We need a holder that puts our customers' wireless room sensor on a 19-inch rack (EIA-310). Data-room technicians now leave these sensors lying on top of equipment, where they read the exhaust air and get lost. The sensor is a sealed unit, 53 x 49 x 23.5 mm and 48 g. Its face must look into the aisle, fully uncovered and within 1 mm of flush, because the air notches, water contacts and button are there. A leak probe plugs into the middle of one 53 mm edge, halfway through the thickness. The plug body is up to 9 mm across, and the lead should leave downward.

The holder may use the holes of one free unit on one rail, left or right, with the rack's own M6 or 10-32 screws. It mustn't get in the way of ordinary 3 mm full-width panels directly above and below. You have 80 mm from the line of holes out to the cabinet side, and the door closes 35 mm in front of the rail. Cabinets vary, so give the fitter about 5 mm of sideways setting. On some racks the post's flat face carries on behind that side space, so don't count on going behind it.

Technicians swap the sensor from the aisle, by hand and without tools, with the rack running. It shouldn't take more than 25 N in or out, yet the sensor mustn't creep out over years of fan vibration. People will bump the thing, so it should take 20 N at its far edge, toward the rack or downward. The room runs from -20 to 40 °C. We expect to sell about 300 a year, and it has to be cheap.

---

**Where a 49 mm sensor fits on a 44.45 mm unit**

The sensor's smaller face dimension is 49 mm and a rack unit is 44.45 mm, so it can't face the aisle inside one unit. Lying down it fits the height, but its face then looks up or down instead of into the aisle.

So the sensor goes beside the equipment, flat and face forward, in an open box carried by an ear on the rail. Full-width panels are 482.6 mm wide and the hole rows are 465.1 mm apart, so a panel reaches 8.75 mm past the holes. The box is taller than a unit and must start beyond that. With the screws in the middle of their slots, its near wall is 10.8 mm from the hole line.

The box could sink back beside the rail to save depth, but some posts are closed there. The ear is therefore level with the underside, and everything stands in front of the rail. The box is 28.4 mm deep.

**The ear and its screws**

The ear is 43.65 mm along the rail, 21.5 mm long and 3.6 mm thick. Its two slots are 31.75 mm apart, the pitch of a unit's outer holes. They are 6.5 mm wide to pass M6 and 13 mm long for the sideways setting.

The worst push is 20 N toward the rack at the far edge, with the screws at the slot ends away from the box. The weakest section lies across both slots at the washers' edge, where 30.65 mm of width remains. The stress there is 20 N x 66 mm / 66 mm³, or about 20 MPa. PETG yields at roughly 45 MPa, so the ear holds with a factor of about two.

A downward push of 20 N tries to turn the ear on the rail. It puts 20 x 73 / 31.75 = 46 N sideways on each screw. Clamped at 0.8 N m, an M6 screw gives about 667 N, which holds 133 N at a friction of 0.2.

That clamp must not crush the plastic. A 14 mm washer over a slot keeps about 64 mm² of seat, so M6 presses with 10 MPa and 10-32 with 13 MPa. A 12 mm washer keeps only about 36 mm² and would press with 18 MPa or more, which I expect to creep. The fitting therefore calls for 14 mm steel washers and 0.8 N m at most.

**Holding the sensor without covering its face**

A hook over the front would cover part of the face and need releasing. A plain tight pocket depends on the fit: printed sizes may scatter by 0.3 mm, so one box would rattle and the next would jam.

Instead the pocket is loose, 49.4 x 53.4 mm, and two spring tongues slit from the far wall take up the play across the box. They press the sensor flat against the near wall. Each tongue is 17 mm long, 21 mm high and 2.2 mm thick, with a half-round rib at its tip that the sensor pushes back by 1 mm.

With a rigid root a tongue would give 3 x 2000 x 18.6 / 15.5³ = 30 N/mm. The corner of the box that carries it also yields, and I estimate 10 N/mm for each tongue with its corner, to be tested. At 10 N the bending stress is 10 x 15.5 / 16.9 = 9 MPa, with perhaps twice that at the slit's sharp end. How far the tongues relax under that steady load is to be tested.

Two tongues at 10 N, rubbing at the ribs and at the near wall with friction 0.3, grip with 12 N. A fit 0.3 mm loose or tight gives 8 to 16 N. The sensor weighs 0.47 N. If the fit is 0.5 mm loose and the tongues have relaxed by half, 3 N remains, still six times the weight.

The ribs have a ramp of about 9 degrees toward the mouth. Pushing in takes about 16 N, or 20 N at the tight fit.

**Seating and getting it out again**

A ledge 5 mm above the underside stops the sensor with its face 0.1 mm proud of the rim. Behind the ear the ledge is 14 mm wide, to stiffen the ear's root. Elsewhere it is 4 mm, less where the tongues' floor slits cut into it, and the floor inside it is 2 mm thick.

A flush sensor offers nothing to hold. A 22 mm hole in the floor lets a finger push it out, but only where the post leaves the back open. The main way is through an 18 x 18 mm window in the upper wall and another in the lower. Finger and thumb pinch the sensor and slide it forward; a fingertip 10 mm wide has 8 mm of stroke. Broader ones have less, though only the pad has to enter, and they can pinch again, as the ribs hold the sensor between strokes. The technician then takes it by its front.

The lower window also passes the probe's plug, with about 3 mm to spare at the tightest side. Since both walls have a window, the same piece turned half a turn suits the other rail.

**One printed piece at 300 a year**

A bent steel box would screen the radio on five sides. An injection mould would need slides for the windows, and 300 a year can't carry that tool in a cheap product. Filament printing needs no tool and makes box, springs and ear in one piece.

The material is black PETG. PLA is easy to print, but it softens near 60 °C and relaxes sooner under the tongues' constant load.

The cradle prints on its back, so the layers run along the ear and along the tongues, and both bend in their strong direction. The shape avoids support:
- The windows have R4 corners, leaving a 10 mm bridge.
- The openings above the tongues have 45 degree shoulders and a 10.8 mm bridge.
- A 9 mm post between the tongues carries the rim. Without it the opening would be 45 mm wide.
- A 0.4 mm chamfer round the underside keeps the first layer from spreading.

Solid, the piece is about 22 cm³, or 28 g.

**From printer to rack**

Print the cradle, let it cool and lift it off the bed. Try the pocket with a sensor and the slots on a piece of rail. On site, fit the cage nuts, bolt the ear on with a washer under each screw head, push the sensor in with its jack down until it meets the ledge, and plug in the probe. The sensor, screws and cage nuts are the customer's; the washers are bought.

**Check against the brief**

- **One unit, either rail, rack's own screws:** met, with 14 mm washers added.
- **Panels above and below:** missed at the washers. A 3 mm panel has room beside the ear, with the near wall set at least 8.75 mm from the holes. But the 14 mm washers reach about 0.3 mm over the panel's edge, 3.6 mm off the rail, so it may catch when it is fitted or taken off. The panel's nearest screw is also only 12.7 mm from the cradle's. That leaves 5.7 mm beside the washer, and a 12 mm pan head needs 6 mm. Whether the play in the holes and cage nuts frees them is to be tested. I wouldn't rely on it: before release, one flat steel strip under both screw heads, no longer than the ear along the rail and thick enough to spread the clamp as well, must replace the washers. It will cost more than they do. Its thickness, and how it stays on the ear until the screws are in, have to be worked out; the model doesn't have it yet.
- **80 mm to the side:** met, 73 mm at the outermost setting.
- **5 mm of sideways setting:** met, 5.5 mm with M6 after keeping clear of the panels.
- **35 mm to the door:** met, 28.6 mm to the tips of the sensor's contacts.
- **Face uncovered and flush within 1 mm:** met, 0.1 mm proud.
- **9 mm plug, lead downward:** met on both rails.
- **Swap by hand from the aisle:** to be tested. Broad fingers get less than 8 mm of stroke and may have to pinch more than once. The probe must be unplugged first.
- **25 N in or out:** to be tested; estimated at 20 N in and 16 N out at the tight fit.
- **No creeping out over years:** to be tested, with tongues aged under load.
- **20 N at the far edge:** met by calculation when new, with about 20 MPa toward the rack. The clamp that resists a downward push is to be tested after ageing. A knock of 35 to 50 N there would harm the ear.
- **-20 to 40 °C:** to be tested, for grip when warm and knocks when cold.
- **Radio:** plastic all round, so no metal screen is added; range in the rack is to be tested.
- **300 a year, cheap:** no tooling and one printed piece; not costed.

The weakest point in use is the screw torque. A technician who tightens as on a steel panel will crush the ear, so a card packed with each cradle must give the 0.8 N m limit. It is only a warning, and the ear depends on its being heeded. That leaves the hazard open: steel stops between the strip and the rail must take the excess clamp. Their size and place have to be worked out before release; neither they nor the card are in the model yet.

design.py (build123d, millimetres) builds the pieces and their assembly, and ends with product, the parts list, where each made piece names the folder of its shop programs. Its other words: bodies: what moves as one, the first standing still; joints: a tree, each at 0 in the pose drawn; holds_by: the pair that keeps a setting, or hand, or load; stops: copies that meet at the end of a range; order: each copy with the way it comes from, and how far; show: about six seconds of the product at work; stands: false if it is held, hung or bolted down; mounted: what a wall, door or bench holds; comes_out: pulls right out; limbs: a latch, tab or flap that bends as part of its piece; carries: the load of its use; yearly: how many are made in a year; spec: the ratings, loads, sizes and flows of such a product; tools: tool points with their payload.

FILE: design.py
"""Printed cradle that holds a wireless environmental sensor on one rail of a 19-inch rack."""
from build123d import *


# In the rack, X runs along the rail and Z points to the aisle.

# Sensor, sold separately: a sealed unit, drawn solid and with its button at rest
SENSOR_W, SENSOR_L, SENSOR_H = 49, 53, 23.5
SENSOR_CORNER = [(SENSOR_W / 2, 18.6), (22.7, 22.2), (20.5, 25.5), (18.3, SENSOR_L / 2)]  # an arc, then a facet
DISH_R, DISH_DEPTH = 22, 0.8
NOTCH_FIRST, NOTCH_PITCH, NOTCH_COUNT = 8.2, 3.1, 4
NOTCH_MOUTH, NOTCH_ROOT, NOTCH_DEPTH = 2.6, 0.8, 1.3
PIN_D, PIN_PROUD, PIN_PITCH, PIN_EDGE_R = 1.8, 0.9, 10.5, 0.4
PINHOLE_D = 1
BUTTON_X, BUTTON_D, BUTTON_GAP = -9.7, 5.8, 0.1
VENT_X, VENT_W, VENT_L, VENT_T = -18, 3, 4.5, 0.3
FACE_T = 2.5  # depth of the openings in the face
JACK_D, JACK_DEPTH = 3.6, 14  # socket for the leak probe's 3.5 mm phone plug

# Box
PLAY, WALL = 0.2, 2.2
POCKET_W, POCKET_L = SENSOR_W + 2 * PLAY, SENSOR_L + 2 * PLAY
BOX_W, BOX_L, BOX_H = POCKET_W + 2 * WALL, POCKET_L + 2 * WALL, 28.4
CORNER_R, LEAD_IN = 2.2, 0.3
BED_CHAMFER = 0.4  # keeps the first layer from spreading
FLOOR, FINGER_D = 2, 22  # floor, with a hole to push the sensor out where the rail leaves it open
LEDGE_Z, LEDGE_W = 5, 4  # a ledge round the floor sets the sensor's face level with the rim
NEAR_LEDGE_W = 14  # wider behind the ear, whose root it stiffens

# Windows for the probe's plug, and for finger and thumb to ease the sensor 8 mm toward the aisle
WINDOW_W, WINDOW_H, WINDOW_R, WINDOW_TOP = 18, 18, 4, 24.4

# Two spring tongues, slit from the far wall, press the sensor flat against the near wall.
# They stand on the bed and bend along the layers; a post between their tips carries the rim
TONGUE_L, TONGUE_H, SLIT, FLOOR_SLIT, POST_W = 17, 21, 1, 2, 9
ARCH_RISE = 3.6  # 45 degree shoulders leave only a short bridge over each tongue
RIB_X, RIB_Z, RIB_CREST, RIB_RAMP = 7, 8, 3, 9  # a half-round rib at each tip
# Each tongue, with its corner of the box, gives 10 N/mm and presses with 10 N at 9 MPa: a grip of 12 N (8 to 16 over a fit of +/-0.3)
RIB_BITE = 1  # how far the sensor bends each tongue

# Ear: EIA-310 19-inch rail, outer holes of one unit.
# It takes the rack's own M6 or 10-32 screws; under 14 mm washers, 0.8 N m presses it with 10 to 13 MPa
RACK_U, HOLE_PITCH = 44.45, 31.75
EAR_W, EAR_L, EAR_T = RACK_U - 0.8, 21.5, 3.6
EAR_EDGE_R, EAR_ROOT_R = 1, 1
SLOT_W, SLOT_L, SLOT_OFFSET = 6.5, 13, 10.8

RIB_R = 2 * PLAY + RIB_BITE
TIP_X = POST_W / 2 + SLIT
ROOT_X = TIP_X + TONGUE_L
PIN_PLACES = [(0, side * PIN_PITCH / 2) for side in (1, -1)]
SEAT_Z = SENSOR_H - FACE_T
PIN_L = FACE_T - DISH_DEPTH + PIN_PROUD


def make_cradle():
    with BuildPart() as cradle:
        # Ear
        with BuildSketch() as ear:
            Rectangle(EAR_W, BOX_L / 2 + EAR_L, align=(Align.CENTER, Align.MAX))
            fillet(ear.vertices().group_by(Axis.Y)[0], CORNER_R)
        extrude(amount=EAR_T)
        fillet(cradle.edges().group_by(Axis.Z)[-1].sort_by(Axis.Y)[:-1], EAR_EDGE_R)

        # Box, blended into the ear
        with BuildSketch():
            RectangleRounded(BOX_W, BOX_L, CORNER_R)
        extrude(amount=BOX_H)
        near_wall = cradle.faces().filter_by(Plane.XZ).sort_by(Axis.Y)[1]
        fillet(near_wall.edges().filter_by_position(Axis.Z, BED_CHAMFER, EAR_T + EAR_ROOT_R), EAR_ROOT_R)
        chamfer(cradle.edges().group_by(Axis.Z)[0], BED_CHAMFER)

        # Pocket with a lead-in, the ledge and the finger hole
        with BuildSketch(Plane.XY.offset(LEDGE_Z)):
            Rectangle(POCKET_W, POCKET_L)
        extrude(amount=BOX_H, mode=Mode.SUBTRACT)
        chamfer(cradle.faces().sort_by(Axis.Z)[-1].inner_wires()[0].edges(), LEAD_IN)
        with BuildSketch(Plane.XY.offset(FLOOR)):
            with Locations((0, (NEAR_LEDGE_W - LEDGE_W) / 2)):
                RectangleRounded(POCKET_W - 2 * LEDGE_W, POCKET_L - LEDGE_W - NEAR_LEDGE_W, CORNER_R)
        extrude(amount=LEDGE_Z, mode=Mode.SUBTRACT)
        Hole(FINGER_D / 2)

        # A window in each side wall, so that it suits either rail
        with BuildSketch(Plane.YZ):
            with Locations((0, WINDOW_TOP - WINDOW_H / 2)):
                RectangleRounded(WINDOW_W, WINDOW_H, WINDOW_R)
        extrude(amount=BOX_W / 2, both=True, mode=Mode.SUBTRACT)

        # Slits free each tongue from the floor, the post and the rim
        with BuildSketch():
            with Locations((POST_W / 2, POCKET_L / 2)):
                Rectangle((POCKET_W - POST_W) / 2, FLOOR_SLIT, align=(Align.MIN, Align.MAX))
            mirror(about=Plane.YZ)
        extrude(amount=LEDGE_Z, mode=Mode.SUBTRACT)
        with BuildSketch(Plane.XZ.offset(-BOX_L / 2)):
            foot, crown = TONGUE_H + SLIT, TONGUE_H + SLIT + ARCH_RISE
            Polygon((POST_W / 2, 0), (TIP_X, 0), (TIP_X, TONGUE_H), (ROOT_X, TONGUE_H), (ROOT_X, foot),
                    (ROOT_X - ARCH_RISE, crown), (POST_W / 2 + ARCH_RISE, crown), (POST_W / 2, foot), align=None)
            mirror(about=Plane.YZ)
        extrude(amount=WALL, mode=Mode.SUBTRACT)

        # Grip ribs, with a long ramp toward the mouth
        with BuildSketch(Plane.XZ.offset(-POCKET_L / 2)):
            with Locations((RIB_X, RIB_Z)):
                Polygon((0, -RIB_R), (RIB_R, 0), (RIB_R, RIB_CREST), (0, RIB_CREST + RIB_RAMP), align=None)
        rib = revolve(axis=Axis((RIB_X, POCKET_L / 2, 0), (0, 0, 1)))
        mirror(rib, about=Plane.YZ)

        # Screw slots, square-edged to give the washers a full seat
        with BuildSketch():
            with Locations((0, -BOX_L / 2 - SLOT_OFFSET)), GridLocations(HOLE_PITCH, 0, 2, 1):
                SlotOverall(SLOT_L, SLOT_W, rotation=90)
        extrude(amount=EAR_T, mode=Mode.SUBTRACT)
    return cradle.part


def make_sensor():
    with BuildPart() as sensor:
        # Body with cut-back corners and four groups of notches
        with BuildSketch():
            with BuildLine():
                Polyline(SENSOR_CORNER[2], SENSOR_CORNER[3], (0, SENSOR_L / 2), (0, 0), (SENSOR_W / 2, 0), SENSOR_CORNER[0])
                ThreePointArc(SENSOR_CORNER[:3])
            make_face()
            mouth, root = SENSOR_W / 2, SENSOR_W / 2 - NOTCH_DEPTH
            with Locations([(0, NOTCH_FIRST + i * NOTCH_PITCH) for i in range(NOTCH_COUNT)]):
                Polygon((mouth, -NOTCH_MOUTH / 2), (mouth, NOTCH_MOUTH / 2), (root, NOTCH_ROOT / 2), (root, -NOTCH_ROOT / 2),
                        align=None, mode=Mode.SUBTRACT)
            mirror(about=Plane.YZ)
            mirror(about=Plane.XZ)
        extrude(amount=SENSOR_H)

        # Shallow dish round the water contacts
        with BuildSketch(Plane.XZ):
            with BuildLine():
                Spline((0, SENSOR_H - DISH_DEPTH), (DISH_R, SENSOR_H), tangents=[(1, 0), (1, 0)])
                Polyline((DISH_R, SENSOR_H), (DISH_R, SENSOR_H + 1), (0, SENSOR_H + 1), (0, SENSOR_H - DISH_DEPTH))
            make_face()
        revolve(axis=Axis.Z, mode=Mode.SUBTRACT)

        # Openings in the face
        with BuildSketch(Plane.XY.offset(SEAT_Z)):
            Circle(PINHOLE_D / 2)
            with Locations(PIN_PLACES):
                Circle(PIN_D / 2)
            with Locations((BUTTON_X, 0)):
                Circle(BUTTON_D / 2 + BUTTON_GAP)
            with Locations((VENT_X, 0)):
                SlotOverall(VENT_L, VENT_W, rotation=90)
        extrude(amount=FACE_T, mode=Mode.SUBTRACT)

        # Probe jack
        with BuildSketch(Plane.YZ.offset(-SENSOR_W / 2)):
            with Locations((0, SENSOR_H / 2)):
                Circle(JACK_D / 2)
        extrude(amount=JACK_DEPTH, mode=Mode.SUBTRACT)
    return sensor.part


def make_sensor_pin():
    with BuildPart() as pin:
        with BuildSketch():
            Circle(PIN_D / 2)
        extrude(amount=PIN_L)
        fillet(pin.edges().sort_by(Axis.Z)[-1], PIN_EDGE_R)
    return pin.part


def make_sensor_button():
    with BuildPart() as button:
        with BuildSketch():
            Circle(BUTTON_D / 2)
        extrude(amount=FACE_T - DISH_DEPTH / 2)
    return button.part


def make_sensor_vent():
    with BuildPart() as vent:
        with BuildSketch():
            SlotOverall(VENT_L, VENT_W, rotation=90)
        extrude(amount=VENT_T)
    return vent.part


if __name__ == "__main__":
    pin = make_sensor_pin()
    assembly = Compound(children=[
        Location((0, 0, 0)) * make_cradle(),  # Cradle-1
        Location((0, -PLAY, LEDGE_Z)) * make_sensor(),  # Sensor-1
        *[Location((x, y - PLAY, LEDGE_Z + SEAT_Z)) * pin for x, y in PIN_PLACES],  # Sensor pin
        Location((BUTTON_X, -PLAY, LEDGE_Z + SEAT_Z)) * make_sensor_button(),  # Sensor button-1
        Location((VENT_X, -PLAY, LEDGE_Z + SEAT_Z)) * make_sensor_vent(),  # Sensor vent-1
    ])

SENSOR = {"bought": "wireless environmental sensor 53 x 49 x 23.5, 3 V 0.035 W", "prop": True}
SENSOR_COPIES = ["Sensor-1", "Sensor pin-1", "Sensor pin-2", "Sensor button-1", "Sensor vent-1"]
TRAVEL = 35
TONGUES = {"left tongue": -1, "right tongue": 1}

product = {
    "name": "Rack cradle for an environmental sensor",
    "yearly": 300,
    "pieces": {
        "Cradle": {"folder": "cradle", "material": "PETG", "finish": "black plastic"},
        "Sensor": {**SENSOR, "material": "PC", "finish": "white plastic", "grams": 47.6},
        "Sensor pin": {**SENSOR, "material": "brass C360", "finish": "nickel", "grams": 0.05},
        "Sensor button": {**SENSOR, "material": "PC", "finish": "white plastic", "grams": 0.1},
        "Sensor vent": {**SENSOR, "material": "PTFE", "finish": "black plastic", "grams": 0.01},
    },
    "bodies": {"cradle": ["Cradle-1"], "sensor": SENSOR_COPIES},
    "joints": [{"name": "draw", "type": "slide", "on": "cradle", "moves": "sensor", "at": [0, 0, LEDGE_Z], "axis": [0, 0, 1],
                "range": [0, TRAVEL], "comes_out": True,
                "holds_by": ["Cradle-1", "Sensor-1"]}],  # friction of the ribs; the tongues are drawn unbent, as printed
    "limbs": [{"name": name, "of": "Cradle-1", "range": [0, 5],
               "at": [side * ROOT_X, (POCKET_L + WALL) / 2, TONGUE_H / 2], "axis": [0, 0, -side],
               "box": [[side * (TIP_X - SLIT / 2), (POCKET_L - FLOOR_SLIT - RIB_R) / 2, -SLIT / 2],
                       [side * ROOT_X, (BOX_L + SLIT) / 2, TONGUE_H + SLIT / 2]]} for name, side in TONGUES.items()],
    "stops": [{"joint": "draw", "at": 0, "between": ["Sensor-1", "Cradle-1"]}],
    "order": [{"put": ["Cradle-1"]}, {"put": SENSOR_COPIES, "from": [0, 0, 1], "travel": TRAVEL}],
    "show": [{"move": {"draw": TRAVEL}, "seconds": 2.5}, {"move": {"draw": 0}, "seconds": 3}],
    "stands": False,
    "mounted": ["Cradle-1"],
    "carries": [{"on": ["Cradle-1"], "newtons": 20, "way": [-1, 0, 0]}],
    "spec": {
        "size": [BOX_W, BOX_L + EAR_L, LEDGE_Z + SEAT_Z + PIN_L],
        # Two slots for one unit of one 19-inch rail; the box, taller than a unit, stands outside the rails
        "mates": [["Cradle-1", f"holes {HOLE_PITCH}"]],
        "fixing": "two M6 or 10-32 rack screws on 14 mm steel washers, 0.8 N m at most",
        # No latch: finger and thumb pinch the flush sensor through the windows, slide it forward and take it by its front
        "swap": {"pull": [0, 0, 1], "grip": "Sensor-1", "tools": False},
        "loads": [{"on": "Cradle-1", "newtons": 20, "way": [0, 0, -1], "at": [0, POCKET_L / 2 - LEDGE_W / 2, LEDGE_Z]}],
    },
}
